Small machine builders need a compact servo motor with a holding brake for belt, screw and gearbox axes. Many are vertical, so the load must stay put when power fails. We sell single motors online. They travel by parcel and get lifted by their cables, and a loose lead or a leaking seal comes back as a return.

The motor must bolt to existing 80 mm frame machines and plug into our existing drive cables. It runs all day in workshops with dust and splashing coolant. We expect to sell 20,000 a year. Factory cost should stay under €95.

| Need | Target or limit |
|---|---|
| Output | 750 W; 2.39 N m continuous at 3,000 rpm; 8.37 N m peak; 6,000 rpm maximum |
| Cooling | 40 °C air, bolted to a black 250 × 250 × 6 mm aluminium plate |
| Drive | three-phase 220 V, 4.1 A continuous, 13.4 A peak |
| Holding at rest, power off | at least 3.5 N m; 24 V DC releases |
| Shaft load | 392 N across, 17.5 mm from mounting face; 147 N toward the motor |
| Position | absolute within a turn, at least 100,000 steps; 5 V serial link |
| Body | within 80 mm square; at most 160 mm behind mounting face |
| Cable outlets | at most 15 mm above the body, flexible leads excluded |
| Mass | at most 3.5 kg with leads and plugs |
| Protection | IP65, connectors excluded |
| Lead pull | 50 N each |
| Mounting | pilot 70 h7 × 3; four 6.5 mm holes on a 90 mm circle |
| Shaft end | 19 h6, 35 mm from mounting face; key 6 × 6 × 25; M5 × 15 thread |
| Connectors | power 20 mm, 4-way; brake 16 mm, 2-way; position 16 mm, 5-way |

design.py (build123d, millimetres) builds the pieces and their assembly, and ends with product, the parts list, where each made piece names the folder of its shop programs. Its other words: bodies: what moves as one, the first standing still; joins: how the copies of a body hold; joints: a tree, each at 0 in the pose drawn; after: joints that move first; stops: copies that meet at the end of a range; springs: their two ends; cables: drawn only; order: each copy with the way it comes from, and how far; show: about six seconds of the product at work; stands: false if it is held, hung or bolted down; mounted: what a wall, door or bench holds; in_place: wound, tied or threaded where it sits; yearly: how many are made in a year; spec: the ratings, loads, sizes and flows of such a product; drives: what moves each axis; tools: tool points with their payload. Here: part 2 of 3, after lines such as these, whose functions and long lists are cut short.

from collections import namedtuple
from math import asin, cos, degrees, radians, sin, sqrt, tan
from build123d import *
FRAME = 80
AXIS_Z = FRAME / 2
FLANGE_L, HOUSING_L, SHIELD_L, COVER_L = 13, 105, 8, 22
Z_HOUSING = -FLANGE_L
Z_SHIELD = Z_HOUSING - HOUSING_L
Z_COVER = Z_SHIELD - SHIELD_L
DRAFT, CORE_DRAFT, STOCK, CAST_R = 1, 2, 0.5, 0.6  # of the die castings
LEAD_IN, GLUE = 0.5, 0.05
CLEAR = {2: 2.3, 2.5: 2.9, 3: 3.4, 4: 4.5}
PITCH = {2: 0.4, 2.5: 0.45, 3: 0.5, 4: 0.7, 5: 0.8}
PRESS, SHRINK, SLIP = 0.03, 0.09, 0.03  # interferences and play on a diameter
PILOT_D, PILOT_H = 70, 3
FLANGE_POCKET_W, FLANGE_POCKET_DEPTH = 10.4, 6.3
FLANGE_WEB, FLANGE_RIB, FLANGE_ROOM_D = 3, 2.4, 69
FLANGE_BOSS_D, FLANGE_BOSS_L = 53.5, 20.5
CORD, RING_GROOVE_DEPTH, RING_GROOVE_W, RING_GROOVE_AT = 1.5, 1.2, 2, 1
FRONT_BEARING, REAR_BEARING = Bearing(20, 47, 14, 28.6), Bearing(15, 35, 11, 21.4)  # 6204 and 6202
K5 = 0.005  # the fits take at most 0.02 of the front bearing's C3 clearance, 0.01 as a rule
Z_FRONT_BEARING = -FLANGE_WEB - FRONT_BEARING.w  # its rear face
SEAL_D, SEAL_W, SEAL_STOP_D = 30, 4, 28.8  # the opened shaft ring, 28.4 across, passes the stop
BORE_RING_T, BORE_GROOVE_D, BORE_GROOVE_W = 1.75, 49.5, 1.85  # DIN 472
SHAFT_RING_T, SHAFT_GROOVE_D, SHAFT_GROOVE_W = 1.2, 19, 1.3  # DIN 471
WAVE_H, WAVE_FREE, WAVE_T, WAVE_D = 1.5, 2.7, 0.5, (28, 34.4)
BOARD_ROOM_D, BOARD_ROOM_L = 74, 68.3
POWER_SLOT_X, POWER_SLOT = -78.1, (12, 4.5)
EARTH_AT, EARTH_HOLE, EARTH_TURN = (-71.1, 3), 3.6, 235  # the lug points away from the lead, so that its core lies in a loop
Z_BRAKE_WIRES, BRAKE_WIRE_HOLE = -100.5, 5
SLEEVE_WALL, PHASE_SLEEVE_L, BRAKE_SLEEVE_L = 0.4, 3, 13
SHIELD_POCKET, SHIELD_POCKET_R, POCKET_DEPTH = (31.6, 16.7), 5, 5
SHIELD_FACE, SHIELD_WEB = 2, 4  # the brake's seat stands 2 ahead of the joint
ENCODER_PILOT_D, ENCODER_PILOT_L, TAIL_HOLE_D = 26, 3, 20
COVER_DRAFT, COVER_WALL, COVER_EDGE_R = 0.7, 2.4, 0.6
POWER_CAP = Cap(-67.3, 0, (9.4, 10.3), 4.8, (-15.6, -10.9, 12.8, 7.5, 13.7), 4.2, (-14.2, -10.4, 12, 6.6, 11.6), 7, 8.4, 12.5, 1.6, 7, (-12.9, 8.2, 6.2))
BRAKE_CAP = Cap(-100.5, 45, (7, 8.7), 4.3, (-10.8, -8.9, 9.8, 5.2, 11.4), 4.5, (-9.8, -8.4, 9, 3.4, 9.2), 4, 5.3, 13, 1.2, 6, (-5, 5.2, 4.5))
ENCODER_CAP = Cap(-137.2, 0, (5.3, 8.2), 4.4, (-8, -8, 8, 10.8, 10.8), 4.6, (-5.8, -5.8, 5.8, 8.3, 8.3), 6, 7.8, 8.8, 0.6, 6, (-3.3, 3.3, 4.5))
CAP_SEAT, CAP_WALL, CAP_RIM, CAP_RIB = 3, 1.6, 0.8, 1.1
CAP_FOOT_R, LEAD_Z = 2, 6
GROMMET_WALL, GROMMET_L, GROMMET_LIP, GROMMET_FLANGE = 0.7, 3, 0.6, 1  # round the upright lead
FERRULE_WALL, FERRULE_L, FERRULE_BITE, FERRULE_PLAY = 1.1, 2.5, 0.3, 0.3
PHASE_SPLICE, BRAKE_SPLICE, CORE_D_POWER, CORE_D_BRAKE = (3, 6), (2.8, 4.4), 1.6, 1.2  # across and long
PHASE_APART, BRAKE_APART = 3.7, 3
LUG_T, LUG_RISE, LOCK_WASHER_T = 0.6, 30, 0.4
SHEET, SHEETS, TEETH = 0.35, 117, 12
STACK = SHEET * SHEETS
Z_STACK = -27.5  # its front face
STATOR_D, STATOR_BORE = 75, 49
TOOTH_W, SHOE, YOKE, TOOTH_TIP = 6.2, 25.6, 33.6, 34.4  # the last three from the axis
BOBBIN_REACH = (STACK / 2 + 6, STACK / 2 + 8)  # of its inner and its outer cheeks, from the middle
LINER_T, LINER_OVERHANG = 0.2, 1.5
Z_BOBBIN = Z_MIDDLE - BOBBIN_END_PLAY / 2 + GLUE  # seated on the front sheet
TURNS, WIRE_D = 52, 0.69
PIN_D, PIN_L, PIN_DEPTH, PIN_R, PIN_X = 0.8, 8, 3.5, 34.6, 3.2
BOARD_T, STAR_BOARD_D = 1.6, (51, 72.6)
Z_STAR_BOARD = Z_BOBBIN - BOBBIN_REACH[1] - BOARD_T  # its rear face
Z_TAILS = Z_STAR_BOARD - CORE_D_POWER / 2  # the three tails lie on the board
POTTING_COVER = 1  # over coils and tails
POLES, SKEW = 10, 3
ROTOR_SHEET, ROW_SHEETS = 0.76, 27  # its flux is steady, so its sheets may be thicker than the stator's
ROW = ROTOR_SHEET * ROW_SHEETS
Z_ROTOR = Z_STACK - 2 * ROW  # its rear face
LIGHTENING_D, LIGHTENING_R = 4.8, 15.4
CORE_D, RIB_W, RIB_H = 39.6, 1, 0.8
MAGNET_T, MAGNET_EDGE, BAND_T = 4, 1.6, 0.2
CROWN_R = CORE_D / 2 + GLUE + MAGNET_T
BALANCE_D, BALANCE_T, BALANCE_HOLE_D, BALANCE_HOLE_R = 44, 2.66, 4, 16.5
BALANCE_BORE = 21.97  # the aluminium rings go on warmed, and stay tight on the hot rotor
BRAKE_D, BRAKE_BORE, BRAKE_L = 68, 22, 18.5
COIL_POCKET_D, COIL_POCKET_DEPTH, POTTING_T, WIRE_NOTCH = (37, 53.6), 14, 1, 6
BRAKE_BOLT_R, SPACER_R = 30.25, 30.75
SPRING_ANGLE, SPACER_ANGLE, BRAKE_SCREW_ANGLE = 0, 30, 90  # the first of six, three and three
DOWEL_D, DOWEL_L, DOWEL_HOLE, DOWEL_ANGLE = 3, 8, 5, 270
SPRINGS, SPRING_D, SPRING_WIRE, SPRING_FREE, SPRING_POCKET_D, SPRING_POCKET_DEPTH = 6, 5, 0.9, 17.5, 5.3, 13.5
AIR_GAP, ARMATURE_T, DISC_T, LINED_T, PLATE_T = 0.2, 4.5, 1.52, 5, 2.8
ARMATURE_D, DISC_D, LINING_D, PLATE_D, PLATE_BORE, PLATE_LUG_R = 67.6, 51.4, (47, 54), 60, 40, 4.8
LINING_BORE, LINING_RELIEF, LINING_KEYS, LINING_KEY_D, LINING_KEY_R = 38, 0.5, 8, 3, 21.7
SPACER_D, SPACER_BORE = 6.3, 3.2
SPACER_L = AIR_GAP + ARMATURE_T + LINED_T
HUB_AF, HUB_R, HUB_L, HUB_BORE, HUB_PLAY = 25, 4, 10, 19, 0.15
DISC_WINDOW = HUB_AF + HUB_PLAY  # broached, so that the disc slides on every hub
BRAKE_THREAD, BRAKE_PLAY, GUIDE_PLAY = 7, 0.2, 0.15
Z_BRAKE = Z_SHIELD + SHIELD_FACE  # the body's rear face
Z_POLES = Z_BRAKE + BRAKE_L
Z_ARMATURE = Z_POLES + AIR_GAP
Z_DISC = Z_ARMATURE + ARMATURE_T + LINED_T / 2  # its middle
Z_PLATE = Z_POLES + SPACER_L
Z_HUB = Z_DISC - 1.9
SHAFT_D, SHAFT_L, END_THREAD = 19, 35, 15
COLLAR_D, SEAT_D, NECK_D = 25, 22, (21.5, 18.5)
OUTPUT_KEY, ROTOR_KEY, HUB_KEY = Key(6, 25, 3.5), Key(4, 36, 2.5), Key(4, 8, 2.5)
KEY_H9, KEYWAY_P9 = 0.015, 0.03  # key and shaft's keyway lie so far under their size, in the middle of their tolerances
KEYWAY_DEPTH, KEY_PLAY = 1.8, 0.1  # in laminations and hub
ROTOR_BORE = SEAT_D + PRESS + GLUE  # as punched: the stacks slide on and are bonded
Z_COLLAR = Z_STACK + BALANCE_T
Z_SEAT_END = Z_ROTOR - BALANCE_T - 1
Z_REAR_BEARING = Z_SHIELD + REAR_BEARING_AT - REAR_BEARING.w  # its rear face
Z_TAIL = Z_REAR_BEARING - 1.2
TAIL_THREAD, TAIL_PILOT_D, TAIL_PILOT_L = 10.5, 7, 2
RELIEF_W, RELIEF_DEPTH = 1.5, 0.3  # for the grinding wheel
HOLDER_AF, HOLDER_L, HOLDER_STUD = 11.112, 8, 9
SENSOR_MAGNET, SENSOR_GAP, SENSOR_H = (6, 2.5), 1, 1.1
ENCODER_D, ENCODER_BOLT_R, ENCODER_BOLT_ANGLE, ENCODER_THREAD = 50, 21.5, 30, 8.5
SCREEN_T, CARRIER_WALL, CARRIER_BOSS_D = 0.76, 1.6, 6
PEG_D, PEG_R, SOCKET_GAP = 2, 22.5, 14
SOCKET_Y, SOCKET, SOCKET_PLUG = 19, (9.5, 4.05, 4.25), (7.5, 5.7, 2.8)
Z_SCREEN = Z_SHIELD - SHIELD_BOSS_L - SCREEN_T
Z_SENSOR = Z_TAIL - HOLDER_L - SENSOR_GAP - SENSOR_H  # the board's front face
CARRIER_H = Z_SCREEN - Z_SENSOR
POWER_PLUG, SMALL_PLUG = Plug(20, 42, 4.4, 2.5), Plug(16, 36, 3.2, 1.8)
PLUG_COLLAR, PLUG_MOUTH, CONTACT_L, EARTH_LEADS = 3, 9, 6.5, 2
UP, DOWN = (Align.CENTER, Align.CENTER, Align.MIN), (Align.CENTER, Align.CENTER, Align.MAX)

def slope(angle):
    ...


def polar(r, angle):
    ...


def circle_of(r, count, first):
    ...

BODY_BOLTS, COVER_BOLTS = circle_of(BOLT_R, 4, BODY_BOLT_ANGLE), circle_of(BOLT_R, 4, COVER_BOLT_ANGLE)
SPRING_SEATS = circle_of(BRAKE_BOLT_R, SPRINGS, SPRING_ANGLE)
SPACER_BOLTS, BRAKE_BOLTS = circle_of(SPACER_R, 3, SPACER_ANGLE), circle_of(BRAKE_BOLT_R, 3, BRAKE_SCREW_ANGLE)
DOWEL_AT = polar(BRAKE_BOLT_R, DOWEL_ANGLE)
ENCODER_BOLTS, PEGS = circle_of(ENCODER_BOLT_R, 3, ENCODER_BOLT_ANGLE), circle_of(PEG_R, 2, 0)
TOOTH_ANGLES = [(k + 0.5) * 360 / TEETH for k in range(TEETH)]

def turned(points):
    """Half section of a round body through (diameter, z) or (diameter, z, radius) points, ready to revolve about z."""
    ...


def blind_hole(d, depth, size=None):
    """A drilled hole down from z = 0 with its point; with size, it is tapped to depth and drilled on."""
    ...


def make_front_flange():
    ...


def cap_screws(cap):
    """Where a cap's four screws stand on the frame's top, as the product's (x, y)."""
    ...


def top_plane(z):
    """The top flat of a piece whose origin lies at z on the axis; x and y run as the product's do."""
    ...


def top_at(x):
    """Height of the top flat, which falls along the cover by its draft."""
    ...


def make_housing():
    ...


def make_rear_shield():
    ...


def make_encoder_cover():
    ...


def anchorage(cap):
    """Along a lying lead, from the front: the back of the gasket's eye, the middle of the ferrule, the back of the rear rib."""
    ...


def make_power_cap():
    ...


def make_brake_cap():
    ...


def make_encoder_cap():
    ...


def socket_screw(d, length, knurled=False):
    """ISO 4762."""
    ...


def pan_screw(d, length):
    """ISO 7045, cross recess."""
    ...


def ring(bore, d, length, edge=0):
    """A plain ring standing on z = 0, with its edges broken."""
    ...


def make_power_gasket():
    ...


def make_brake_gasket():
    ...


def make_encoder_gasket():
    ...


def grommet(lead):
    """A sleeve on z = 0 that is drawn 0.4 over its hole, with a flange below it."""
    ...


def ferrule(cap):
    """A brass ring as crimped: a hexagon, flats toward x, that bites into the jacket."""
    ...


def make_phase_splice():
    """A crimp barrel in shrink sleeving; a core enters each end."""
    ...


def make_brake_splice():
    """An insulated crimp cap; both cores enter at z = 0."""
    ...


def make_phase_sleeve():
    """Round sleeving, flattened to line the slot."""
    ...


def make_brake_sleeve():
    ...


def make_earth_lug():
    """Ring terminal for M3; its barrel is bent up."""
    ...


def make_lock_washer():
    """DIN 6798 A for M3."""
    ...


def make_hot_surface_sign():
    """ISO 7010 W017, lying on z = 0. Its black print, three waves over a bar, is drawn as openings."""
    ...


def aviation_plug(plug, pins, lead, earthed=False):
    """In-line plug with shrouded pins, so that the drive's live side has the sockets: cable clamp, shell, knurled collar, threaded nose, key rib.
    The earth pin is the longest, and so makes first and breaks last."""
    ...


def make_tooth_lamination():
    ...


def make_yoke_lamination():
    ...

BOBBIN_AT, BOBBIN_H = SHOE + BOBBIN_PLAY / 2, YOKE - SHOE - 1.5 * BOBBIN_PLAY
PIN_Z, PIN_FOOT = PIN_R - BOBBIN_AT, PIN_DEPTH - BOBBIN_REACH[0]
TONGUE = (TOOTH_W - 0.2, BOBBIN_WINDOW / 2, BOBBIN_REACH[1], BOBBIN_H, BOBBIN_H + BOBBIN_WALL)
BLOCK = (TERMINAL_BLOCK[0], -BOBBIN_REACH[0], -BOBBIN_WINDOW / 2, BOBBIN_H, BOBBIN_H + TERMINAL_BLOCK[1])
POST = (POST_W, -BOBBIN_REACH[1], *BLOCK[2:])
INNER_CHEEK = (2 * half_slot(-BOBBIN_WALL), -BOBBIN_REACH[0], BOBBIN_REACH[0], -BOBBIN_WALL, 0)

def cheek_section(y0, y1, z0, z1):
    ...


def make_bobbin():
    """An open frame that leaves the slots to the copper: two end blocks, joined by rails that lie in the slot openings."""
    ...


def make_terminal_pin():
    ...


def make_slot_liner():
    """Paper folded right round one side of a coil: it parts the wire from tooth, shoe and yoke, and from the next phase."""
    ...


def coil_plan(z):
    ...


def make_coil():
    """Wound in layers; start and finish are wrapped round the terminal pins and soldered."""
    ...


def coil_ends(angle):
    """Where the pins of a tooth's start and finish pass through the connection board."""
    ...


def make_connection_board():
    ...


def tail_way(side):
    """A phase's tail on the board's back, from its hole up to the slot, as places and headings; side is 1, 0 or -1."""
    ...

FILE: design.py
def potted_end(section):
    """Epoxy round one end of the winding; z = 0 is the bobbins' middle. It fills the slots too, where it isn't drawn"""
    with BuildPart(mode=Mode.PRIVATE) as wound:
        loft([coil_plan(-LINER_T), coil_plan(BOBBIN_H + LINER_T)])
        for width, *cheek in (INNER_CHEEK, TONGUE, (BLOCK[0], *POST[1:4], POST[4] + LINER_T)):
            extrude(cheek_section(*cheek), amount=width / 2, both=True)
    with BuildPart() as part:
        revolve(turned(section), Axis.Z)
        with BuildSketch():
            RegularPolygon(YOKE, TEETH, major_radius=False)
        extrude(amount=STACK / 2 + LINER_OVERHANG, both=True, mode=Mode.SUBTRACT)
        with PolarLocations(0, TEETH, TOOTH_ANGLES[0]), Locations(Plane.YZ.offset(BOBBIN_AT)):
            add(wound.part, mode=Mode.SUBTRACT)
    return part.part


def make_front_potting():
    """Its face is coned to clear the flange's bearing boss."""
    inner, outer = (reach + POTTING_COVER / 2 for reach in BOBBIN_REACH)
    stack = Z_STACK - Z_BOBBIN
    return potted_end([(STATOR_BORE, stack), (STATOR_D, stack), (STATOR_D, outer), (2 * YOKE - 1, outer), (FLANGE_BOSS_D, inner), (STATOR_BORE, inner)])


def make_rear_potting():
    """It takes in the pins, the board and the tails."""
    stack, board = Z_STACK - STACK - Z_BOBBIN, Z_STAR_BOARD - Z_BOBBIN
    end = board - CORE_D_POWER - POTTING_COVER
    with BuildPart() as part:
        add(potted_end([(STATOR_BORE, stack), (BOARD_ROOM_D, stack), (BOARD_ROOM_D, end), (STATOR_BORE, end)]))
        with Locations((0, 0, board)):
            add(ring(*STAR_BOARD_D, BOARD_T), mode=Mode.SUBTRACT)
        with Locations(*[(x, y, board) for angle in TOOTH_ANGLES for x, y in coil_ends(angle)]):
            Cylinder(PIN_D / 2, PIN_L - PIN_FOOT + board, align=DOWN, mode=Mode.SUBTRACT)
        for side in (1, 0, -1):
            places, headings = zip(*tail_way(side))
            with BuildSketch(Plane.XY.offset(board)):
                SlotArc(Edge.make_spline([Vector(at) for at in places], [Vector(way) for way in headings]), CORE_D_POWER + 0.2)
            extrude(amount=-CORE_D_POWER - 0.1, mode=Mode.SUBTRACT)
        # The plug that keeps resin out of the earth screw's thread leaves room for its tip
        with BuildSketch(top_plane(Z_BOBBIN)):
            with Locations(EARTH_AT):
                Circle(CLEAR[3] / 2)
        extrude(amount=-EARTH_HOLE, mode=Mode.SUBTRACT)
    return part.part


def shaft_profile(stock=0):
    """(diameter, z) from the output end to the tail; stock is what the lathe leaves on the ground diameters."""
    end, front, seat, hub, rear = (d + 2 * stock for d in (SHAFT_D - 0.006, FRONT_BEARING.bore + K5, SEAT_D + PRESS, HUB_BORE + PRESS, REAR_BEARING.bore + K5))
    hub_stop, rear_stop = Z_HUB + HUB_L, Z_REAR_BEARING + REAR_BEARING.w
    relief = lambda d, z, way: [(d, z + way * RELIEF_W), (d - 2 * (RELIEF_DEPTH + stock), z + way * RELIEF_W), (d - 2 * (RELIEF_DEPTH + stock), z)]
    groove = -FLANGE_WEB + SHAFT_GROOVE_W
    return [(SHAFT_D - 2, SHAFT_L), (end, SHAFT_L - 1 - stock), (end, PILOT_H), (front, PILOT_H - 1.1),
            (front, groove), (SHAFT_GROOVE_D, groove), (SHAFT_GROOVE_D, -FLANGE_WEB), (front, -FLANGE_WEB),
            *relief(front, Z_FRONT_BEARING, 1), (COLLAR_D, Z_FRONT_BEARING), (COLLAR_D, Z_COLLAR), *relief(seat, Z_COLLAR, -1)[::-1],
            (seat, Z_SEAT_END), (NECK_D[0], Z_SEAT_END - 1), (NECK_D[0], hub_stop), *relief(hub, hub_stop, -1)[::-1],
            (hub, Z_HUB), (NECK_D[1], Z_HUB - 1), (NECK_D[1], rear_stop), *relief(rear, rear_stop, -1)[::-1],
            (rear, Z_TAIL + LEAD_IN + stock), (REAR_BEARING.bore - 2 * LEAD_IN, Z_TAIL)]


# key, the diameter that it sits in, and the middle of its keyway
KEYWAYS = [(OUTPUT_KEY, SHAFT_D, SHAFT_L - OUTPUT_KEY.length / 2), (ROTOR_KEY, SEAT_D, Z_ROTOR + ROW), (HUB_KEY, HUB_BORE, Z_HUB + HUB_L / 2 - 0.5)]


def make_shaft():
    with BuildPart() as part:
        revolve(turned([(0, SHAFT_L), *shaft_profile(), (0, Z_TAIL)]), Axis.Z)
        for key, d, z in KEYWAYS:
            run_out = key.w if key is OUTPUT_KEY else 0
            with BuildSketch(Plane.ZX.offset(d / 2 - key.depth)):
                with Locations((z + run_out / 2, 0)):
                    SlotOverall(key.length + run_out, key.w - KEYWAY_P9)
            extrude(amount=key.w, mode=Mode.SUBTRACT)
        with Locations((0, 0, SHAFT_L)):
            add(blind_hole(5, END_THREAD, 5), mode=Mode.SUBTRACT)
            Cone(2.5, 3.3, 0.8, align=DOWN, mode=Mode.SUBTRACT)
        with Locations(Location((0, 0, Z_TAIL), (180, 0, 0))):
            add(blind_hole(5, TAIL_THREAD, 5), mode=Mode.SUBTRACT)
            Cylinder(TAIL_PILOT_D / 2, TAIL_PILOT_L, align=DOWN, mode=Mode.SUBTRACT)
    return part.part


def parallel_key(key):
    """DIN 6885, lying along z on y = 0. The output key has one square end and an M3 jacking hole."""
    with BuildPart() as part:
        with BuildSketch(Plane.ZX):
            SlotOverall(key.length, key.w - KEY_H9)
            if key is OUTPUT_KEY:
                Rectangle(key.length / 2, key.w - KEY_H9, align=(Align.MIN, Align.CENTER))
                with Locations((key.length / 2 - 9, 0)):
                    Circle(1.5, mode=Mode.SUBTRACT)
        extrude(amount=key.w)
        chamfer(part.faces().sort_by(Axis.Y)[-1].outer_wire().edges(), 0.25)
    return part.part


def rotor_outline():
    """The poles stand half the skew off the keyway, so a stack that is turned over is staggered by the whole."""
    with BuildSketch() as outline:
        Circle(CORE_D / 2)
        with PolarLocations(CORE_D / 2, POLES, 90 + 180 / POLES + SKEW / 2):
            Rectangle(2 * RIB_H, RIB_W)
        with PolarLocations(LIGHTENING_R, POLES, 90 + 180 / POLES):
            Circle(LIGHTENING_D / 2, mode=Mode.SUBTRACT)
        Circle(ROTOR_BORE / 2, mode=Mode.SUBTRACT)
        Rectangle(ROTOR_KEY.w + KEY_PLAY, SEAT_D / 2 + KEYWAY_DEPTH, align=(Align.CENTER, Align.MIN), mode=Mode.SUBTRACT)
    return outline.sketch


def make_rotor_lamination():
    with BuildPart() as part:
        extrude(rotor_outline(), amount=ROTOR_SHEET)
    return part.part


def make_rotor_magnet():
    """A loaf, thinner at its edges, for a sinusoidal field."""
    r = CORE_D / 2 + GLUE
    half = 180 / POLES - degrees(asin((RIB_W / 2 + GLUE) / r))
    with BuildPart() as part:
        with BuildSketch():
            with BuildLine():
                ThreePointArc(polar(r, -half), (r, 0), polar(r, half))
                Line(polar(r, half), polar(r + MAGNET_EDGE, half))
                ThreePointArc(polar(r + MAGNET_EDGE, half), (CROWN_R, 0), polar(r + MAGNET_EDGE, -half))
                Line(polar(r + MAGNET_EDGE, -half), polar(r, -half))
            make_face()
        extrude(amount=ROW)
    return part.part


def balance_outline(bore=BALANCE_BORE):
    with BuildSketch() as outline:
        Circle(BALANCE_D / 2)
        Circle(bore / 2, mode=Mode.SUBTRACT)
        with PolarLocations(BALANCE_HOLE_R, POLES):
            Circle(BALANCE_HOLE_D / 2, mode=Mode.SUBTRACT)
    return outline.sketch


def make_balance_ring():
    with BuildPart() as part:
        extrude(balance_outline(), amount=BALANCE_T)
    return part.part


def inner_ring(bearing):
    return ring(bearing.bore, bearing.shoulder, bearing.w, 0.3)


def outer_ring(bearing):
    return ring(bearing.shoulder + 0.5, bearing.d, bearing.w, 0.3)


def retaining_ring(seat, width, thickness, way):
    """DIN 471 (way 1: it grows outward from its groove) or DIN 472 (way -1), with its two eyes."""
    lug_r = seat / 2 + way * 0.75 * width
    spread = degrees(asin((0.75 * width + 1) / lug_r))
    with BuildPart() as part:
        with BuildSketch():
            with Locations((0, -way * 0.2 * width)):
                Circle(seat / 2 + way * 0.8 * width)
            Circle(seat / 2, mode=Mode.SUBTRACT if way > 0 else Mode.ADD)
            if way < 0:
                with Locations((0, 0.2 * width)):
                    Circle(seat / 2 - 0.8 * width, mode=Mode.SUBTRACT)
            Rectangle(2 * lug_r * sin(radians(spread)), seat, align=(Align.CENTER, Align.MIN), mode=Mode.SUBTRACT)
            with Locations(polar(lug_r, 90 - spread), polar(lug_r, 90 + spread)):
                Circle(0.74 * width)
                Circle(0.33 * width, mode=Mode.SUBTRACT)
        extrude(amount=thickness)
    return part.part


def make_wave_washer():
    """Three waves; drawn 0.2 higher than its room, since it presses."""
    swing = (WAVE_H + 0.2 - WAVE_T) / 2
    edges = [Edge.make_spline([Vector(*polar(d / 2, a), swing * (1 + cos(radians(3 * a)))) for a in range(0, 360, 15)], periodic=True) for d in WAVE_D]
    with BuildPart() as part:
        add(Solid.extrude(Face.make_surface_from_curves(*edges), (0, 0, WAVE_T)))
    return part.part


def make_shaft_seal():
    """Open side outward, so that water and gear oil press the lip on; the lip is drawn 0.3 under the shaft."""
    shaft = FRONT_BEARING.bore
    with BuildPart() as part:
        revolve(turned([(SEAL_D - 0.6, 0), (SEAL_D + 0.2, 0.6), (SEAL_D + 0.2, SEAL_W), (SEAL_D - 2.6, SEAL_W), (SEAL_D - 2.6, 1.2), (shaft + 3, 1.2), (shaft + 3, 3.2),
                        (shaft + 1, 3.2), (shaft - 0.3, 2.1), (shaft + 1.4, 0.8), (shaft + 0.6, 0)]), Axis.Z)
    return part.part


def o_ring(bore):
    with BuildPart() as part:
        Torus((bore + CORD) / 2, CORD / 2)
    return part.part


def brake_body_blank(stock=0):
    """The magnet's pot as it is pressed, with stock on the pole faces."""
    d, top, floor = BRAKE_D - BRAKE_PLAY, BRAKE_L + stock, BRAKE_L - COIL_POCKET_DEPTH
    inner, outer = COIL_POCKET_D
    with BuildPart() as part:
        revolve(turned([(BRAKE_BORE, 0), (d - 1.6, 0), (d - 0.5, LEAD_IN), (d, LEAD_IN), (d, top), (outer, top), (outer, floor), (inner, floor), (inner, top), (BRAKE_BORE, top)]), Axis.Z)
    return part.part


def make_brake_body():
    with BuildPart() as part:
        add(brake_body_blank())
        with Locations(*[(x, y, BRAKE_L) for x, y in SPRING_SEATS]):
            Cylinder(SPRING_POCKET_D / 2, SPRING_POCKET_DEPTH, align=DOWN, mode=Mode.SUBTRACT)
        with Locations(*[(x, y, BRAKE_L) for x, y in SPACER_BOLTS], *[Location((x, y, 0), (180, 0, 0)) for x, y in BRAKE_BOLTS]):
            add(blind_hole(3, BRAKE_THREAD, 3), mode=Mode.SUBTRACT)
        with Locations(Location((*DOWEL_AT, 0), (180, 0, 0))):
            add(blind_hole(DOWEL_D + BRAKE_PLAY, DOWEL_HOLE), mode=Mode.SUBTRACT)
        # The coil's wires drop into a notch in the outer pole
        with BuildSketch(Plane.XY.offset(BRAKE_L)):
            with Locations((0, BRAKE_BOLT_R)):
                SlotCenterToCenter(2 * WIRE_NOTCH, WIRE_NOTCH, rotation=90)
        extrude(amount=-WIRE_NOTCH, mode=Mode.SUBTRACT)
    return part.part


COIL_L = COIL_POCKET_DEPTH - POTTING_T - 0.5


def make_brake_coil():
    return ring(COIL_POCKET_D[0] + 0.4, COIL_POCKET_D[1] - 0.4, COIL_L)


def make_potting():
    return ring(*COIL_POCKET_D, POTTING_T)


def make_brake_spring():
    return ring(SPRING_D - 2 * SPRING_WIRE, SPRING_D, SPRING_POCKET_DEPTH + AIR_GAP)


def armature_outline():
    """Three notches ride on the spacers, which take the brake's torque; a fourth passes the coil's wires as the brake goes in."""
    with BuildSketch() as outline:
        Circle(ARMATURE_D / 2)
        with PolarLocations(SPACER_R - GUIDE_PLAY + 3, 3, SPACER_ANGLE):
            SlotCenterToCenter(6, SPACER_D + GUIDE_PLAY, mode=Mode.SUBTRACT)
        with Locations((0, ARMATURE_D / 2 + 2)):
            Circle(WIRE_NOTCH * 0.75, mode=Mode.SUBTRACT)
        fillet([v for v in outline.vertices() if Vector(v).length > ARMATURE_D / 2 - 0.01 and abs(v.Y) > 0.01], 1.5)
        Circle(BRAKE_BORE / 2, mode=Mode.SUBTRACT)
    return outline.sketch


def make_armature():
    with BuildPart() as part:
        extrude(armature_outline(), amount=ARMATURE_T)
    return part.part


LINING_HOLES = circle_of(LINING_KEY_R, LINING_KEYS, 0)


def disc_outline(stock=0):
    """stock is what the punch leaves on each side of the window."""
    with BuildSketch() as outline:
        Circle(DISC_D / 2)
        RectangleRounded(DISC_WINDOW - 2 * stock, DISC_WINDOW - 2 * stock, HUB_R - stock, mode=Mode.SUBTRACT)
        with Locations(*LINING_HOLES):
            Circle(LINING_KEY_D / 2, mode=Mode.SUBTRACT)
    return outline.sketch


def make_disc_core():
    with BuildPart() as part:
        extrude(disc_outline(), amount=DISC_T / 2, both=True)
    return part.part


def lining_blank(stock=0):
    """Moulded round the core's rim and through its holes, so that no glue line adds to the disc; stock lies on both rubbing faces."""
    face, web = LINED_T / 2 + stock, LINED_T / 2 - LINING_RELIEF
    inner, outer = LINING_D
    with BuildPart() as part:
        revolve(turned([(LINING_BORE, web), (inner, web), (inner, face), (outer, face), (outer, -face), (inner, -face), (inner, -web), (LINING_BORE, -web)]), Axis.Z)
        add(make_disc_core(), mode=Mode.SUBTRACT)
    return part.part


def make_brake_lining():
    return lining_blank()


def plate_outline():
    with BuildSketch() as outline:
        Circle(PLATE_D / 2)
        with Locations(*SPACER_BOLTS):
            Circle(PLATE_LUG_R)
        fillet([v for v in outline.vertices() if abs(Vector(v).length - PLATE_D / 2) < 0.01 and abs(v.Y) > 0.01], 5)
        Circle(PLATE_BORE / 2, mode=Mode.SUBTRACT)
        with Locations(*SPACER_BOLTS):
            Circle(CLEAR[3] / 2, mode=Mode.SUBTRACT)
    return outline.sketch


def make_brake_plate():
    with BuildPart() as part:
        extrude(plate_outline(), amount=PLATE_T)
    return part.part


def spacer_blank(stock=0):
    with BuildPart() as part:
        with Locations((0, 0, -stock)):
            add(ring(SPACER_BORE, SPACER_D, SPACER_L + 2 * stock))
    return part.part


def make_brake_spacer():
    return spacer_blank()


def make_dowel():
    """ISO 2338."""
    with BuildPart() as part:
        Cylinder(DOWEL_D / 2, DOWEL_L, align=UP)
        chamfer(part.edges().filter_by(GeomType.CIRCLE), 0.3)
    return part.part


def hub_blank(bore):
    """Square, with the keyway under a corner and a lead-in for the disc."""
    with BuildPart() as part:
        with BuildSketch(Plane.XY.offset(0.4)):
            RectangleRounded(HUB_AF, HUB_AF, HUB_R, rotation=45)
        extrude(amount=HUB_L - 0.4)
        with BuildSketch(Plane.XY.offset(0.4)):
            RectangleRounded(HUB_AF - 0.4, HUB_AF - 0.4, HUB_R - 0.2, rotation=45)
        extrude(amount=-0.4, taper=45)
        with BuildSketch():
            Circle(bore / 2)
            Rectangle(HUB_KEY.w + KEY_PLAY, HUB_BORE / 2 + KEYWAY_DEPTH, align=(Align.CENTER, Align.MIN))
        extrude(amount=HUB_L, mode=Mode.SUBTRACT)
    return part.part


def make_brake_hub():
    return hub_blank(HUB_BORE)


def make_magnet_holder():
    """z = 0 bears on the shaft's tail; a pilot centres it, an M5 stud holds it."""
    pilot, pilot_l, pocket = TAIL_PILOT_D - SLIP, TAIL_PILOT_L - 0.5, SENSOR_MAGNET[0] + 0.05
    with BuildPart() as part:
        with BuildSketch():
            RegularPolygon(HOLDER_AF / 2, 6, major_radius=False)
        extrude(amount=-HOLDER_L)
        revolve(turned([(0, HOLDER_STUD), (3.8, HOLDER_STUD), (5, HOLDER_STUD - 0.6), (5, pilot_l + 1.5), (3.8, pilot_l + 1.5), (3.8, pilot_l),
                        (pilot - 0.6, pilot_l), (pilot, pilot_l - 0.3), (pilot, 0), (0, 0)]), Axis.Z)
        with Locations((0, 0, -HOLDER_L)):
            Cylinder(pocket / 2, SENSOR_MAGNET[1], align=UP, mode=Mode.SUBTRACT)
    return part.part


def make_sensor_magnet():
    with BuildPart() as part:
        Cylinder(SENSOR_MAGNET[0] / 2, SENSOR_MAGNET[1], align=UP)
        chamfer(part.edges().filter_by(GeomType.CIRCLE), 0.15)
    return part.part


def screen_outline():
    with BuildSketch() as outline:
        Circle(ENCODER_D / 2)
        Circle(ENCODER_PILOT_D / 2 + 0.1, mode=Mode.SUBTRACT)
        with Locations(*ENCODER_BOLTS):
            Circle(CLEAR[2.5] / 2, mode=Mode.SUBTRACT)
    return outline.sketch


def make_encoder_screen():
    with BuildPart() as part:
        extrude(screen_outline(), amount=SCREEN_T)
    return part.part


def make_encoder_carrier():
    """A shallow cup on z = 0; the board lies on its rim, on two pegs, and the plug enters through a gap."""
    taper = CARRIER_H * slope(DRAFT)
    with BuildPart() as part:
        bore, room = ENCODER_PILOT_D + 0.1, ENCODER_D - 2 * CARRIER_WALL
        revolve(turned([(bore + 0.8, 0), (ENCODER_D, 0), (ENCODER_D - 2 * taper, -CARRIER_H), (room, -CARRIER_H), (room - 2 * taper, -CARRIER_WALL, 0.6), (bore, -CARRIER_WALL), (bore, -0.4)]), Axis.Z)
        with Locations(*ENCODER_BOLTS):
            Cone(CARRIER_BOSS_D / 2, CARRIER_BOSS_D / 2 + taper, CARRIER_H, align=DOWN)
            Cylinder(CLEAR[2.5] / 2, CARRIER_H, align=DOWN, mode=Mode.SUBTRACT)
        with Locations(*PEGS):
            Cone(PEG_D * 0.8, PEG_D * 0.8 + taper, CARRIER_H, align=DOWN)
        with Locations(*[(x, y, -CARRIER_H) for x, y in PEGS]):
            Cylinder(PEG_D / 2 - 0.08, BOARD_T + 0.4, align=DOWN)
        chamfer(part.edges().group_by(Axis.Z)[0], 0.3)
        with BuildSketch(Plane.XY.offset(-CARRIER_WALL)):
            with Locations((0, ENCODER_D / 2)):
                Rectangle(SOCKET_GAP, 10)
        extrude(amount=-CARRIER_H, taper=-DRAFT, mode=Mode.SUBTRACT)
    return part.part


def make_encoder_board():
    with BuildPart() as part:
        with BuildSketch():
            Circle(ENCODER_D / 2)
            with Locations(*ENCODER_BOLTS):
                Circle(1.35, mode=Mode.SUBTRACT)
            with Locations(*PEGS):
                Circle(PEG_D / 2, mode=Mode.SUBTRACT)
        extrude(amount=BOARD_T)
    return part.part


def make_angle_sensor():
    """TSSOP-16."""
    with BuildPart() as part:
        Box(4.4, 5, SENSOR_H, align=UP)
        with GridLocations(0, 0.65, 1, 8):
            Box(6.4, 0.25, 0.3, align=UP)
    return part.part


def make_encoder_socket():
    """JST GH, five ways, mouth toward +y, with a key slot."""
    wide, deep, high = SOCKET
    with BuildPart() as part:
        Box(wide, deep, high, align=UP)
        with BuildSketch(Plane.XZ.offset(-deep / 2)):
            with Locations((0, high / 2)):
                Rectangle(SOCKET_PLUG[0], SOCKET_PLUG[2])
            with Locations((2.5, (high + SOCKET_PLUG[2]) / 2)):
                Rectangle(0.8, 0.7)
        extrude(amount=deep - 1, mode=Mode.SUBTRACT)
    return part.part


def make_socket_plug():
    wide, deep, high = SOCKET_PLUG
    with BuildPart() as part:
        with BuildSketch(Plane.XZ):
            Rectangle(wide, high)
            with Locations((2.5, high / 2)):
                Rectangle(0.7, 0.6)
        extrude(amount=-deep)
        with BuildSketch(Plane.XZ.offset(-deep)):
            with GridLocations(1.25, 0, 5, 1):
                Rectangle(0.95, 1.2)
        extrude(amount=2, mode=Mode.SUBTRACT)
    return part.part


def on_axis(z, x=0, y=0, turn=0, flip=False):
    """A place in the motor's own axes; flip turns the piece over about its y."""
    return Location(Plane((0, 0, AXIS_Z), x_dir=(0, 1, 0), z_dir=(1, 0, 0))) * Location((x, y, z), (0, 0, turn)) * Rot(0, 180 * flip, 0)


def point(z, x=0, y=0):
    """The product's coordinates of a point in the motor's own axes."""
    return [z, x, AXIS_Z + y]


def on_top(cap):
    return Location((cap.x, 0, top_at(cap.x)), (0, -COVER_DRAFT if cap is ENCODER_CAP else 0, cap.turn))


def on_tooth(angle):
    return on_axis(Z_BOBBIN, turn=angle) * Location(Plane.YZ.offset(BOBBIN_AT))


def on_lead(cap, along=0):
    """On the lead's line inside a cap, z outward, measured from the ferrule's middle."""
    if cap is ENCODER_CAP:
        return on_top(cap) * Pos(0, 0, cap.height - GROMMET_LIP - GROMMET_L - GROMMET_FLANGE - FERRULE_L / 2 + along)
    return on_top(cap) * Pos(anchorage(cap)[1] + along, 0, LEAD_Z) * Location(Plane.YZ)


def on_phase_splice(side):
    """z runs toward the lead, from the end that the stator's tail enters."""
    bend = 3 * CORE_D_POWER
    return Location(Plane((Z_TAILS + bend, side * PHASE_APART, FRAME + 2.9 + bend), x_dir=(0, 1, 0), z_dir=(1, 0, 0)))


def on_brake_splice(side):
    """z runs away from the lead; the coil's wire enters below the lead's core."""
    return on_top(BRAKE_CAP) * Location(Plane((-3.3, side * BRAKE_APART, LEAD_Z), x_dir=(0, 0, 1), z_dir=(-1, 0, 0)))


def on_earth(height):
    return Location((*EARTH_AT, FRAME + height), (0, 0, EARTH_TURN))


CAPS = (POWER_CAP, BRAKE_CAP, ENCODER_CAP)
SHEET_Z = [Z_STACK - STACK + k * SHEET for k in range(SHEETS)]  # rear face of each sheet, from the rear

MAGNET_SEATS = [(z, 90 + way * SKEW / 2 + k * 360 / POLES) for z, way in ((Z_ROTOR + ROW, 1), (Z_ROTOR, -1)) for k in range(POLES)]

LEAD_BEND, PLUG_LANE = 22, 48.5
DROP_X = {POWER_CAP: 18, BRAKE_CAP: -41, ENCODER_CAP: -98}
PLUGS = {POWER_CAP: POWER_PLUG, BRAKE_CAP: SMALL_PLUG, ENCODER_CAP: SMALL_PLUG}


def on_plug(cap):
    return Location(Plane((DROP_X[cap] + LEAD_BEND, PLUG_LANE, (PLUGS[cap].nose + PLUG_COLLAR) / 2), x_dir=(0, 1, 0), z_dir=(1, 0, 0)))


if __name__ == "__main__":
    tooth, yoke, rotor_sheet = make_tooth_lamination(), make_yoke_lamination(), make_rotor_lamination()
    bobbin, coil, magnet, balance_ring = make_bobbin(), make_coil(), make_rotor_magnet(), make_balance_ring()
    liner, pin = make_slot_liner(), make_terminal_pin()
    spring, spacer, rear_o_ring = make_brake_spring(), make_brake_spacer(), o_ring(71)
    body_screw, cover_screw = (socket_screw(4, length, knurled=True) for length in (16, 25))
    brake_screw, plate_screw, board_screw, cap_screw = socket_screw(3, 10), socket_screw(3, 18), pan_screw(2.5, 16), pan_screw(2, 6)
    small_ferrule, phase_splice, brake_splice = ferrule(BRAKE_CAP), make_phase_splice(), make_brake_splice()
    groove_middle = RING_GROOVE_AT + RING_GROOVE_W / 2
    assembly = Compound(children=[
        on_axis(0) * make_front_flange(),  # Front flange-1
        on_axis(Z_HOUSING) * make_housing(),  # Housing-1
        on_axis(Z_SHIELD) * make_rear_shield(),  # Rear shield-1
        on_axis(Z_COVER) * make_encoder_cover(),  # Encoder cover-1
        on_axis(Z_COVER - COVER_L, flip=True) * make_hot_surface_sign(),  # Hot surface sign-1
        *[on_axis(-FLANGE_POCKET_DEPTH, x, y) * body_screw for x, y in BODY_BOLTS],  # Flange screw
        *[on_axis(Z_COVER + POCKET_DEPTH, x, y, flip=True) * body_screw for x, y in BODY_BOLTS],  # Shield screw
        *[on_axis(Z_COVER - COVER_L + POCKET_DEPTH, x, y, flip=True) * cover_screw for x, y in COVER_BOLTS],  # Cover screw
        on_axis(Z_HOUSING - groove_middle) * o_ring(72),  # Front O-ring-1
        *[on_axis(z) * rear_o_ring for z in (Z_SHIELD + groove_middle, Z_COVER - groove_middle)],  # Rear O-ring
        *[on_axis(z) * tooth for z in SHEET_Z],  # Tooth lamination
        *[on_axis(z) * yoke for z in SHEET_Z],  # Yoke lamination
        *[on_tooth(angle) * bobbin for angle in TOOTH_ANGLES],  # Bobbin
        *[on_tooth(angle) * coil for angle in TOOTH_ANGLES],  # Coil
        *[on_tooth(angle) * Rot(0, 0, turn) * liner for angle in TOOTH_ANGLES for turn in (0, 180)],  # Slot liner
        *[on_tooth(angle) * Location((x, PIN_FOOT, PIN_Z), (90, 0, 0)) * pin for angle in TOOTH_ANGLES for x in (-PIN_X, PIN_X)],  # Terminal pin
        on_axis(Z_STAR_BOARD) * make_connection_board(),  # Connection board-1
        on_axis(Z_BOBBIN) * make_front_potting(),  # Front potting-1
        on_axis(Z_BOBBIN) * make_rear_potting(),  # Rear potting-1
        on_axis(0) * make_shaft(),  # Shaft-1
        on_axis(KEYWAYS[0][2], y=SHAFT_D / 2 - OUTPUT_KEY.depth) * parallel_key(OUTPUT_KEY),  # Output key-1
        on_axis(KEYWAYS[1][2], y=SEAT_D / 2 - ROTOR_KEY.depth) * parallel_key(ROTOR_KEY),  # Rotor key-1
        on_axis(KEYWAYS[2][2], y=HUB_BORE / 2 - HUB_KEY.depth) * parallel_key(HUB_KEY),  # Hub key-1
        *[on_axis(Z_STACK - (k + (k < ROW_SHEETS)) * ROTOR_SHEET, flip=k >= ROW_SHEETS) * rotor_sheet for k in range(2 * ROW_SHEETS)],  # Rotor lamination
        *[on_axis(z, turn=angle) * magnet for z, angle in MAGNET_SEATS],  # Rotor magnet
        on_axis(Z_ROTOR) * ring(2 * CROWN_R, 2 * (CROWN_R + BAND_T), 2 * ROW),  # Rotor band-1
        *[on_axis(z) * balance_ring for z in (Z_STACK, Z_ROTOR - BALANCE_T)],  # Balance ring
        on_axis(Z_FRONT_BEARING) * outer_ring(FRONT_BEARING),  # Front bearing outer ring-1
        on_axis(Z_FRONT_BEARING) * inner_ring(FRONT_BEARING),  # Front bearing inner ring-1
        on_axis(Z_FRONT_BEARING - BORE_RING_T) * retaining_ring(BORE_GROOVE_D, 4.4, BORE_RING_T, -1),  # Bore retaining ring-1
        on_axis(-FLANGE_WEB) * retaining_ring(SHAFT_GROOVE_D, 2.6, SHAFT_RING_T, 1),  # Shaft retaining ring-1
        on_axis(PILOT_H - SEAL_W) * make_shaft_seal(),  # Shaft seal-1
        on_axis(Z_REAR_BEARING) * outer_ring(REAR_BEARING),  # Rear bearing outer ring-1
        on_axis(Z_REAR_BEARING) * inner_ring(REAR_BEARING),  # Rear bearing inner ring-1
        on_axis(Z_REAR_BEARING - WAVE_H) * make_wave_washer(),  # Wave washer-1
        on_axis(Z_BRAKE) * make_brake_body(),  # Brake body-1
        on_axis(Z_POLES - COIL_POCKET_DEPTH) * make_brake_coil(),  # Brake coil-1
        on_axis(Z_POLES - COIL_POCKET_DEPTH + COIL_L) * make_potting(),  # Coil potting-1
        *[on_axis(Z_POLES - SPRING_POCKET_DEPTH, x, y) * spring for x, y in SPRING_SEATS],  # Brake spring
        *[on_axis(Z_POLES, x, y) * spacer for x, y in SPACER_BOLTS],  # Brake spacer
        on_axis(Z_ARMATURE) * make_armature(),  # Armature-1
        on_axis(Z_DISC, turn=45) * make_disc_core(),  # Disc core-1
        on_axis(Z_DISC, turn=45) * make_brake_lining(),  # Brake lining-1
        on_axis(Z_PLATE) * make_brake_plate(),  # Brake plate-1
        on_axis(Z_HUB) * make_brake_hub(),  # Brake hub-1
        *[on_axis(Z_PLATE + PLATE_T, x, y) * plate_screw for x, y in SPACER_BOLTS],  # Plate screw
        *[on_axis(Z_BRAKE - SHIELD_WEB, x, y, flip=True) * brake_screw for x, y in BRAKE_BOLTS],  # Brake screw
        on_axis(Z_BRAKE - SHIELD_WEB, *DOWEL_AT) * make_dowel(),  # Brake dowel-1
        on_axis(Z_TAIL) * make_magnet_holder(),  # Magnet holder-1
        on_axis(Z_TAIL - HOLDER_L) * make_sensor_magnet(),  # Sensor magnet-1
        on_axis(Z_SCREEN) * make_encoder_screen(),  # Encoder screen-1
        on_axis(Z_SCREEN) * make_encoder_carrier(),  # Encoder carrier-1
        on_axis(Z_SENSOR - BOARD_T) * make_encoder_board(),  # Encoder board-1
        on_axis(Z_SENSOR) * make_angle_sensor(),  # Angle sensor-1
        on_axis(Z_SENSOR, y=SOCKET_Y) * make_encoder_socket(),  # Encoder socket-1
        on_axis(Z_SENSOR + SOCKET[2] / 2, y=SOCKET_Y - SOCKET[1] / 2 + 1) * make_socket_plug(),  # Board plug-1
        *[on_axis(Z_SENSOR - BOARD_T, x, y, flip=True) * board_screw for x, y in ENCODER_BOLTS],  # Board screw
        Location((POWER_SLOT_X, 0, FRAME)) * make_phase_sleeve(),  # Phase sleeve-1
        Location((Z_BRAKE_WIRES, 0, FRAME + 1 - BRAKE_SLEEVE_L)) * make_brake_sleeve(),  # Brake sleeve-1
        on_earth(0) * make_lock_washer(),  # Earth washer-1
        on_earth(LOCK_WASHER_T) * make_earth_lug(),  # Earth lug-1
        on_earth(LUG_T + LOCK_WASHER_T) * pan_screw(3, 4),  # Earth screw-1
        *[on_phase_splice(side) * phase_splice for side in (1, 0, -1)],  # Phase splice
        *[on_brake_splice(side) * brake_splice for side in (1, -1)],  # Brake splice
        on_top(POWER_CAP) * make_power_cap(),  # Power cap-1
        on_top(BRAKE_CAP) * make_brake_cap(),  # Brake cap-1
        on_top(ENCODER_CAP) * make_encoder_cap(),  # Encoder cap-1
        on_top(POWER_CAP) * make_power_gasket(),  # Power gasket-1
        on_top(BRAKE_CAP) * make_brake_gasket(),  # Brake gasket-1
        on_top(ENCODER_CAP) * make_encoder_gasket(),  # Encoder gasket-1
        *[Location((x, y, top_at(x) + CAP_SEAT)) * cap_screw for cap in CAPS for x, y in cap_screws(cap)],  # Cap screw
        on_lead(ENCODER_CAP, FERRULE_L / 2 + GROMMET_FLANGE) * grommet(ENCODER_CAP.lead),  # Small grommet-1
        on_lead(POWER_CAP) * ferrule(POWER_CAP),  # Power ferrule-1
        *[on_lead(cap) * small_ferrule for cap in CAPS[1:]],  # Small ferrule
        on_plug(POWER_CAP) * aviation_plug(POWER_PLUG, 4, POWER_CAP.lead, earthed=True),  # Power plug-1
        on_plug(BRAKE_CAP) * aviation_plug(SMALL_PLUG, 2, BRAKE_CAP.lead),  # Brake plug-1
        on_plug(ENCODER_CAP) * aviation_plug(SMALL_PLUG, 5, ENCODER_CAP.lead),  # Encoder plug-1
    ])


def copies(name, count, first=1):
    return [f"{name}-{k}" for k in range(first, first + count)]


def made(name, material, finish, **more):
    return {name: {"folder": name.lower().replace(" ", "_"), "material": material, "finish": finish, **more}}


def bought(name, what, finish, **more):
    return {name: {"bought": what, "finish": finish, **more}}


def put(names, way, travel):
    return {"put": [names] if isinstance(names, str) else names, "from": list(way), "travel": travel}


def stacked(names):
    return [{"put": names[:1]}, *[put(name, FRONT, 5) for name in names[1:]]]


def cable(d, finish, *points):
    return {"d": d, "finish": finish, "through": [["frame", list(at), list(way)] for at, way in points]}


def along(place, z=0):
    """A cable's point and direction on the z axis of a place."""
    plane = Plane(place)
    return plane.origin + plane.z_dir * z, plane.z_dir


def lead(cap, start, *rise):
    """A jacketed lead, from inside its cap to its plug."""
    drop = (DROP_X[cap], PLUG_LANE, on_plug(cap).position.Z + LEAD_BEND)
    return cable(cap.lead, "black rubber", along(on_lead(cap), start), along(on_lead(cap), 4.5), *rise, (drop, BELOW), along(on_plug(cap)), along(on_plug(cap), 4))


FRONT, REAR, ABOVE, BELOW = (1, 0, 0), (-1, 0, 0), (0, 0, 1), (0, 0, -1)
TEETH_SHEETS, YOKE_SHEETS, ROTOR_SHEETS = copies("Tooth lamination", SHEETS), copies("Yoke lamination", SHEETS), copies("Rotor lamination", 2 * ROW_SHEETS)
BOBBINS, COILS, MAGNETS = copies("Bobbin", TEETH), copies("Coil", TEETH), copies("Rotor magnet", 2 * POLES)
LINERS, PINS = copies("Slot liner", 2 * TEETH), copies("Terminal pin", 2 * TEETH)
LEAD_NAMES = ("Power", "Brake", "Encoder")
JACKET_END, CORE_APART = -FERRULE_L / 2 - CAP_RIB - 0.5, 1.4
POWER_END = along(on_lead(POWER_CAP), JACKET_END)[0]
BRAKE_LEAD = lead(BRAKE_CAP, JACKET_END, ((-82, 17, 88.4), (0.76, 0.58, 0.3)), ((-67, 27.5, 93.2), (0.8, 0.6, 0.08)), ((-52, 40, 87.5), (0.58, 0.56, -0.6)), ((-41.5, 48, 64), (0.06, 0.08, -1)))
LOAD_POINT, RADIAL_LOAD, AXIAL_LOAD = 17.5, 392, 147
RATED, PEAK = 2.39, 8.37


def phase_wires(side, finish):
    """The stator's tail, from its hole in the connection board up the slot to its splice, and the lead's core from there to the jacket."""
    splice, middle = on_phase_splice(side), PHASE_SPLICE[1] / 2
    tail = cable(CORE_D_POWER, finish, *[(point(Z_TAILS, *at), (0, *way)) for at, way in tail_way(side)], along(splice), along(splice, middle))
    return tail, cable(CORE_D_POWER, finish, along(splice, middle), along(splice, PHASE_SPLICE[1]), (POWER_END + (0, 2 * side, 2 - 1.2 * abs(side)), FRONT))


def earth_core():
    """It lies in a loop under the phases, and so is the last core to come taut."""
    barrel = on_earth(LOCK_WASHER_T) * Location(Plane((3.4, 0, 1.4), z_dir=(1, 0, slope(LUG_RISE))))
    loop = [((-75.2, -4.4, 84.3), (0.15, -1, 0)), ((-71.4, -7.4, 84.2), FRONT), ((-67, -4.4, 84.1), (0.65, 0.75, 0))]
    return cable(CORE_D_POWER, "#9bbf2a plastic", along(barrel, 1.5), along(barrel, 3), *loop, (POWER_END + (0, -1.2, -1.9), (1, 0.3, 0)))


def brake_wires(side, finish):
    """The coil's wire, up through the magnet's notch and the housing to its splice, and the lead's core from there to its contact in the plug."""
    x, y = polar(CORE_APART * side, 90 + BRAKE_CAP.turn)
    lower, upper = (on_brake_splice(side) * Pos(way * CORE_D_BRAKE / 2, 0, 0) for way in (-1, 1))
    tail = cable(CORE_D_BRAKE, finish, *[(point(Z_BRAKE_WIRES + x, y, r), ABOVE) for r in (COIL_POCKET_D[1] / 2 - 0.2, BRAKE_D / 2, FRAME / 2 + 1.5)], along(lower), along(lower, 3))
    in_jacket = [(Vector(at) + (x, y, 0), -Vector(way)) for _, at, way in reversed(BRAKE_LEAD["through"][:-1])]
    contact = along(on_plug(BRAKE_CAP) * Pos(SMALL_PLUG.contact_r * side, 0, 0), SMALL_PLUG.length - PLUG_MOUTH - 1)[0]
    return tail, cable(CORE_D_BRAKE, finish, (contact, REAR), *in_jacket, along(upper), along(upper, 3))


def encoder_core(k, finish):
    """From the encoder lead's end round a loop, which lets the cover come off, to way k of the board's plug."""
    z, way = Z_SENSOR + SOCKET[2] / 2, 1.25 * k
    loop = [(4, 31.8, (0, 1, -0.1)), (16.5, 29.5, (0, 0.9, -0.45)), (19, 24.8, (0, -0.2, -1)), (12.5, 22.8, (0, -0.75, 0.66)), (way + 4.2, 27.6, (0, -1, 0))]
    return cable(0.9, finish, (point(ENCODER_CAP.x + k, 0, 35.2), BELOW), *[(point(z + k, x, y), heading) for x, y, heading in loop], (point(z, way, SOCKET_Y + 4.2), BELOW), (point(z, way, SOCKET_Y + 2.7), BELOW))


product = {
    "name": "AC servo motor with brake, 80 mm frame, 750 W",
    "yearly": 20000,
    "pieces": {
        **made("Front flange", "aluminium A380", "#2b2a2c paint"),
        **made("Housing", "aluminium 6063-T6", "#262625 paint"),
        **made("Rear shield", "aluminium A380", "#2b2a2c paint"),
        **made("Encoder cover", "aluminium A380", "#2b2a2c paint"),
        **made("Power cap", "PA6-GF30 V0", "#2e2d2d plastic"),
        **made("Brake cap", "PA6-GF30 V0", "#2e2d2d plastic"),
        **made("Encoder cap", "PA6-GF30 V0", "#2e2d2d plastic"),
        **made("Power gasket", "rubber NBR", "black rubber"),
        **made("Brake gasket", "rubber NBR", "black rubber"),
        **made("Encoder gasket", "rubber NBR", "black rubber"),
        # All three strips carry an insulating bonding varnish; the rotor's flux is steady, so plain steel serves there
        **made("Tooth lamination", "electrical steel M270-35A", "steel"),
        **made("Yoke lamination", "electrical steel M270-35A", "steel"),
        **made("Rotor lamination", "steel DC01", "steel"),
        **made("Bobbin", "PPS-GF40", "#d8cdb0 plastic"),
        **made("Connection board", "FR4", "green plastic"),
        **made("Shaft", "steel C45", "steel", threads=[{"male": False, "d": 5, "pitch": PITCH[5], "from": [0, 0, Z_TAIL + TAIL_PILOT_L], "to": [0, 0, Z_TAIL + TAIL_THREAD]}]),
        **made("Balance ring", "aluminium 5052-H32", "aluminium"),
        **made("Brake body", "sintered steel", "blackened steel"),
        **made("Brake spring", "spring steel", "steel"),
        **made("Brake spacer", "sintered steel", "blackened steel"),
        **made("Armature", "mild steel S235", "zinc steel"),
        **made("Brake plate", "mild steel S235", "zinc steel"),
        **made("Disc core", "steel C45", "steel"),
        **made("Brake lining", "bakelite", "#5a4632 plastic"),
        # Hub and spacers are steam-blackened and left dry, since oil from their pores would reach the lining
        **made("Brake hub", "sintered steel", "blackened steel"),
        **made("Magnet holder", "brass C360", "brass", threads=[{"male": True, "d": 5, "pitch": PITCH[5], "from": [0, 0, HOLDER_STUD], "to": [0, 0, TAIL_PILOT_L + 1]}]),
        **made("Encoder screen", "galvanised steel DX51D", "zinc steel"),
        **made("Encoder carrier", "PBT-GF30", "black plastic"),
        **made("Encoder board", "FR4", "green plastic"),
        **bought("Coil", f"enamelled copper winding wire {WIRE_D} class F, {TURNS} turns", "copper", material="copper", grams=20),
        **bought("Slot liner", "aramid insulating paper 0.18, class H, folded and lapped", "#e6dcc0 plastic", material="aramid", grams=0.2, flexible=True),
        **bought("Terminal pin", "coil terminal pin 0.8 x 8 with a knurled foot, tinned phosphor bronze", "nickel", material="phosphor bronze"),
        **bought("Front potting", "epoxy potting resin, class F, heat-conducting", "black plastic", material="epoxy", grams=18),
        **bought("Rear potting", "epoxy potting resin, class F, heat-conducting, over the board", "black plastic", material="epoxy", grams=28),
        **bought("Rotor magnet", "NdFeB arc magnet N48SH, nickel plated", "nickel", material="steel", grams=6),
        **bought("Rotor band", "aramid fibre tape with epoxy, 0.2 thick", "#c9b458 plastic", material="aramid", grams=1.6),
        **bought("Output key", "parallel key DIN 6885 AB 6x6x25", "steel", material="steel"),
        **bought("Rotor key", "parallel key DIN 6885 A 4x4x36", "steel", material="steel"),
        **bought("Hub key", "parallel key DIN 6885 A 4x4x8", "steel", material="steel"),
        # The bearings are greased for life behind non-contact seals, which don't heat the motor; the shaft seal keeps water out. Only their rings are drawn
        **bought("Front bearing outer ring", "ball bearing 6204-2RZ C3", "steel", material="steel", grams=74),
        **bought("Front bearing inner ring", "ball bearing 6204-2RZ C3", "steel", material="steel", grams=32),
        **bought("Rear bearing outer ring", "ball bearing 6202-2RZ C3", "steel", material="steel", grams=32),
        **bought("Rear bearing inner ring", "ball bearing 6202-2RZ C3", "steel", material="steel", grams=13),
        **bought("Bore retaining ring", "circlip DIN 472 47x1.75", "blackened steel", material="spring steel", flexible=True),
        **bought("Shaft retaining ring", "circlip DIN 471 20x1.2", "blackened steel", material="spring steel", flexible=True),
        **bought("Wave washer", f"wave spring washer {WAVE_D[0]}x{WAVE_D[1]}x{WAVE_T}, free height {WAVE_FREE}", "blackened steel", material="spring steel", flexible=True),
        **bought("Shaft seal", "radial shaft seal 20x30x4 FKM", "#4a2f26 rubber", material="rubber FKM", grams=3),
        **bought("Front O-ring", "ORING 72x1.5", "black rubber", material="rubber NBR"),
        **bought("Rear O-ring", "ORING 71x1.5", "black rubber", material="rubber NBR"),
        **bought("Brake coil", "brake coil 24 V 14.5 W, 1000 turns of enamelled copper wire 0.28, taped", "copper", material="copper", grams=78),
        **bought("Coil potting", "epoxy potting resin, class F", "black plastic", material="epoxy", grams=2.5),
        **bought("Brake dowel", "ISO2338 3x8", "steel"),
        **bought("Sensor magnet", "NdFeB disc magnet 6 x 2.5, N35SH for 150 C, magnetised across its diameter", "nickel", material="steel", grams=0.5),
        # The board's chips are grades for 125 C, its socket and plug for 105 C; the processor reports its temperature to the drive
        **bought("Angle sensor", "magnetic angle sensor MT6835, TSSOP-16, 3.3 V", "black plastic", material="epoxy", grams=0.1),
        **bought("Encoder socket", "socket JST SM05B-GHS-TB", "#e8e2cf plastic", material="PA6", grams=0.2),
        **bought("Board plug", "plug JST GHR-05V-S", "white plastic", material="PBT", grams=0.2),
        **bought("Earth lug", "ring terminal M3, tinned copper", "nickel", material="copper"),
        **bought("Earth washer", "toothed lock washer DIN 6798 A 3.2", "zinc steel", material="spring steel"),
        **bought("Phase sleeve", "silicone glass-fibre sleeving, 8 mm bore, class H", "white rubber", material="silicone"),
        **bought("Brake sleeve", "silicone glass-fibre sleeving, 4 mm bore, class H", "white rubber", material="silicone"),
        **bought("Phase splice", "butt crimp splice for 0.75 mm2 in shrink sleeving, 600 V 15 A", "black plastic", material="copper", grams=0.2),
        **bought("Brake splice", "insulated closed-end crimp splice for 2 x 0.3 mm2", "white plastic", material="copper", grams=0.1),
        **bought("Small grommet", "cable grommet for 6 mm, NBR", "black rubber", material="rubber NBR"),
        **bought("Power ferrule", "strain relief crimp ring for 7 mm cable, hexagon-crimped", "brass", material="brass"),
        **bought("Small ferrule", "strain relief crimp ring for 6 mm cable, hexagon-crimped", "brass", material="brass"),
        # The plugs lie outside the motor's IP65. The power plug's shell is bonded to its earth pin.
        **bought("Power plug", "aviation plug 20 mm, 3 pins and leading earth, 500 V 20 A", "nickel", material="zinc", grams=30),
        **bought("Brake plug", "aviation plug GX16, 2 pins, 24 V", "nickel", material="zinc", grams=15),
        **bought("Encoder plug", "aviation plug GX16, 5 pins, 5 V", "nickel", material="zinc", grams=16),
        **bought("Flange screw", "ISO4762 M4x16", "blackened steel"),
        **bought("Shield screw", "ISO4762 M4x16", "blackened steel"),
        **bought("Cover screw", "ISO4762 M4x25", "blackened steel"),
        **bought("Cap screw", "ISO7045 M2x6", "blackened steel"),
        **bought("Brake screw", "ISO4762 M3x10", "zinc steel"),
        **bought("Plate screw", "ISO4762 M3x18", "zinc steel"),
        **bought("Board screw", "ISO7045 M2.5x16", "stainless steel"),
        **bought("Earth screw", "ISO7045 M3x4", "zinc steel"),
        **bought("Hot surface sign", "hot-surface warning sign W017, side 30, printed aluminium 0.2 thick with adhesive for 150 C", "#f5c400 paint", material="aluminium 5052-H32"),
    },
    "bodies": {
        "frame": ["Front flange-1", "Housing-1"],
        # The lined disc turns with the hub but floats along it, so that it frees both faces when the brake opens
        "rotor": ["Shaft-1", "Output key-1", "Rotor key-1", "Hub key-1", *ROTOR_SHEETS, *MAGNETS, "Rotor band-1", *copies("Balance ring", 2),
                  "Front bearing inner ring-1", "Rear bearing inner ring-1", "Shaft retaining ring-1", "Brake hub-1", "Disc core-1", "Brake lining-1",
                  "Magnet holder-1", "Sensor magnet-1"],
        "armature": ["Armature-1"],
    },
    "joins": [
        # Each stack leaves its die in one block, bonded by its varnish; the wound stator is shrunk into the housing and potted there
        *[[a, b, "glue"] for stack in (TEETH_SHEETS, YOKE_SHEETS, ROTOR_SHEETS) for a, b in zip(stack, stack[1:])],
        *[[a, b, "glue"] for a, b in zip(TEETH_SHEETS, YOKE_SHEETS)],
        # Retaining compound in the shrink fit carries the torque when the housing is hot
        *[[sheet, "Housing-1", "press"] for sheet in YOKE_SHEETS],
        *[[bobbin, TEETH_SHEETS[-1], "glue"] for bobbin in BOBBINS],
        *[[coil, bobbin, "linked"] for coil, bobbin in zip(COILS, BOBBINS)],
        *[[liner, COILS[k // 2], "glue"] for k, liner in enumerate(LINERS)],
        *[join for k, pin in enumerate(PINS) for join in ([BOBBINS[k // 2], pin, "overmould"], [COILS[k // 2], pin, "solder"], [pin, "Connection board-1", "solder"])],
        ["Front potting-1", "Housing-1", "glue"], ["Rear potting-1", "Housing-1", "glue"], ["Rear potting-1", "Connection board-1", "glue"],
        *[[potting, coil, "glue"] for potting in ("Front potting-1", "Rear potting-1") for coil in COILS],
        *[[sheet, "Shaft-1", "glue"] for sheet in ROTOR_SHEETS],
        *[[piece, "Shaft-1", "press"] for piece in (*copies("Balance ring", 2), "Brake hub-1", "Output key-1", "Rotor key-1", "Hub key-1",
                                                    "Front bearing inner ring-1", "Rear bearing inner ring-1")],
        *[[magnet, ROTOR_SHEETS[k // POLES * ROW_SHEETS + sheet], "glue"] for k, magnet in enumerate(MAGNETS) for sheet in (2, 20)],
        *[["Rotor band-1", magnet, "glue"] for magnet in MAGNETS],
        ["Front bearing outer ring-1", "Front flange-1", "press"], ["Shaft seal-1", "Front flange-1", "press"],
        ["Bore retaining ring-1", "Front flange-1", "snap"], ["Shaft retaining ring-1", "Shaft-1", "snap"],
        ["Brake coil-1", "Brake body-1", "glue"], ["Coil potting-1", "Brake body-1", "glue"],
        ["Brake lining-1", "Disc core-1", "overmould"], ["Brake dowel-1", "Rear shield-1", "press"],
        ["Sensor magnet-1", "Magnet holder-1", "glue"],
        # Thread locker holds the magnet holder against the shaft's reversals. The screws have it too, but for the earth screw
        ["Magnet holder-1", "Shaft-1", "glue"],
        ["Angle sensor-1", "Encoder board-1", "solder"], ["Encoder socket-1", "Encoder board-1", "solder"],
        # The plug is held by its own latch
        ["Board plug-1", "Encoder socket-1", "press"],
        # Silicone holds the sleeves in their holes; ferrules and splices are crimped on their cables
        ["Phase sleeve-1", "Housing-1", "glue"], ["Brake sleeve-1", "Housing-1", "glue"],
        ["Small grommet-1", "Encoder cap-1", "press"],
        ["Hot surface sign-1", "Encoder cover-1", "glue"],
    ],
    "joints": [
        {"name": "brake", "type": "slide", "on": "frame", "moves": "armature", "at": point(Z_ARMATURE), "axis": REAR, "range": [0, AIR_GAP]},
        {"name": "shaft", "type": "hinge", "on": "frame", "moves": "rotor", "at": point(0), "axis": FRONT, "after": {"brake": AIR_GAP}},
    ],
    "stops": [{"joint": "brake", "at": 0, "between": ["Armature-1", "Brake lining-1"]}, {"joint": "brake", "at": AIR_GAP, "between": ["Armature-1", "Brake body-1"]}],
    "springs": [{"copy": name, "from": ["frame", point(Z_POLES - SPRING_POCKET_DEPTH, x, y)], "to": ["armature", point(Z_ARMATURE, x, y)]}
                for name, (x, y) in zip(copies("Brake spring", SPRINGS), SPRING_SEATS)],
    "drives": [{"joint": "shaft", "by": ["Coil-1", "Rotor magnet-1"], "rated": RATED, "peak": PEAK, "speed": 6000 * 6, "brake": True}],
    "tools": [{"on": "Shaft-1", "at": point(LOAD_POINT), "payload_kg": 40}],
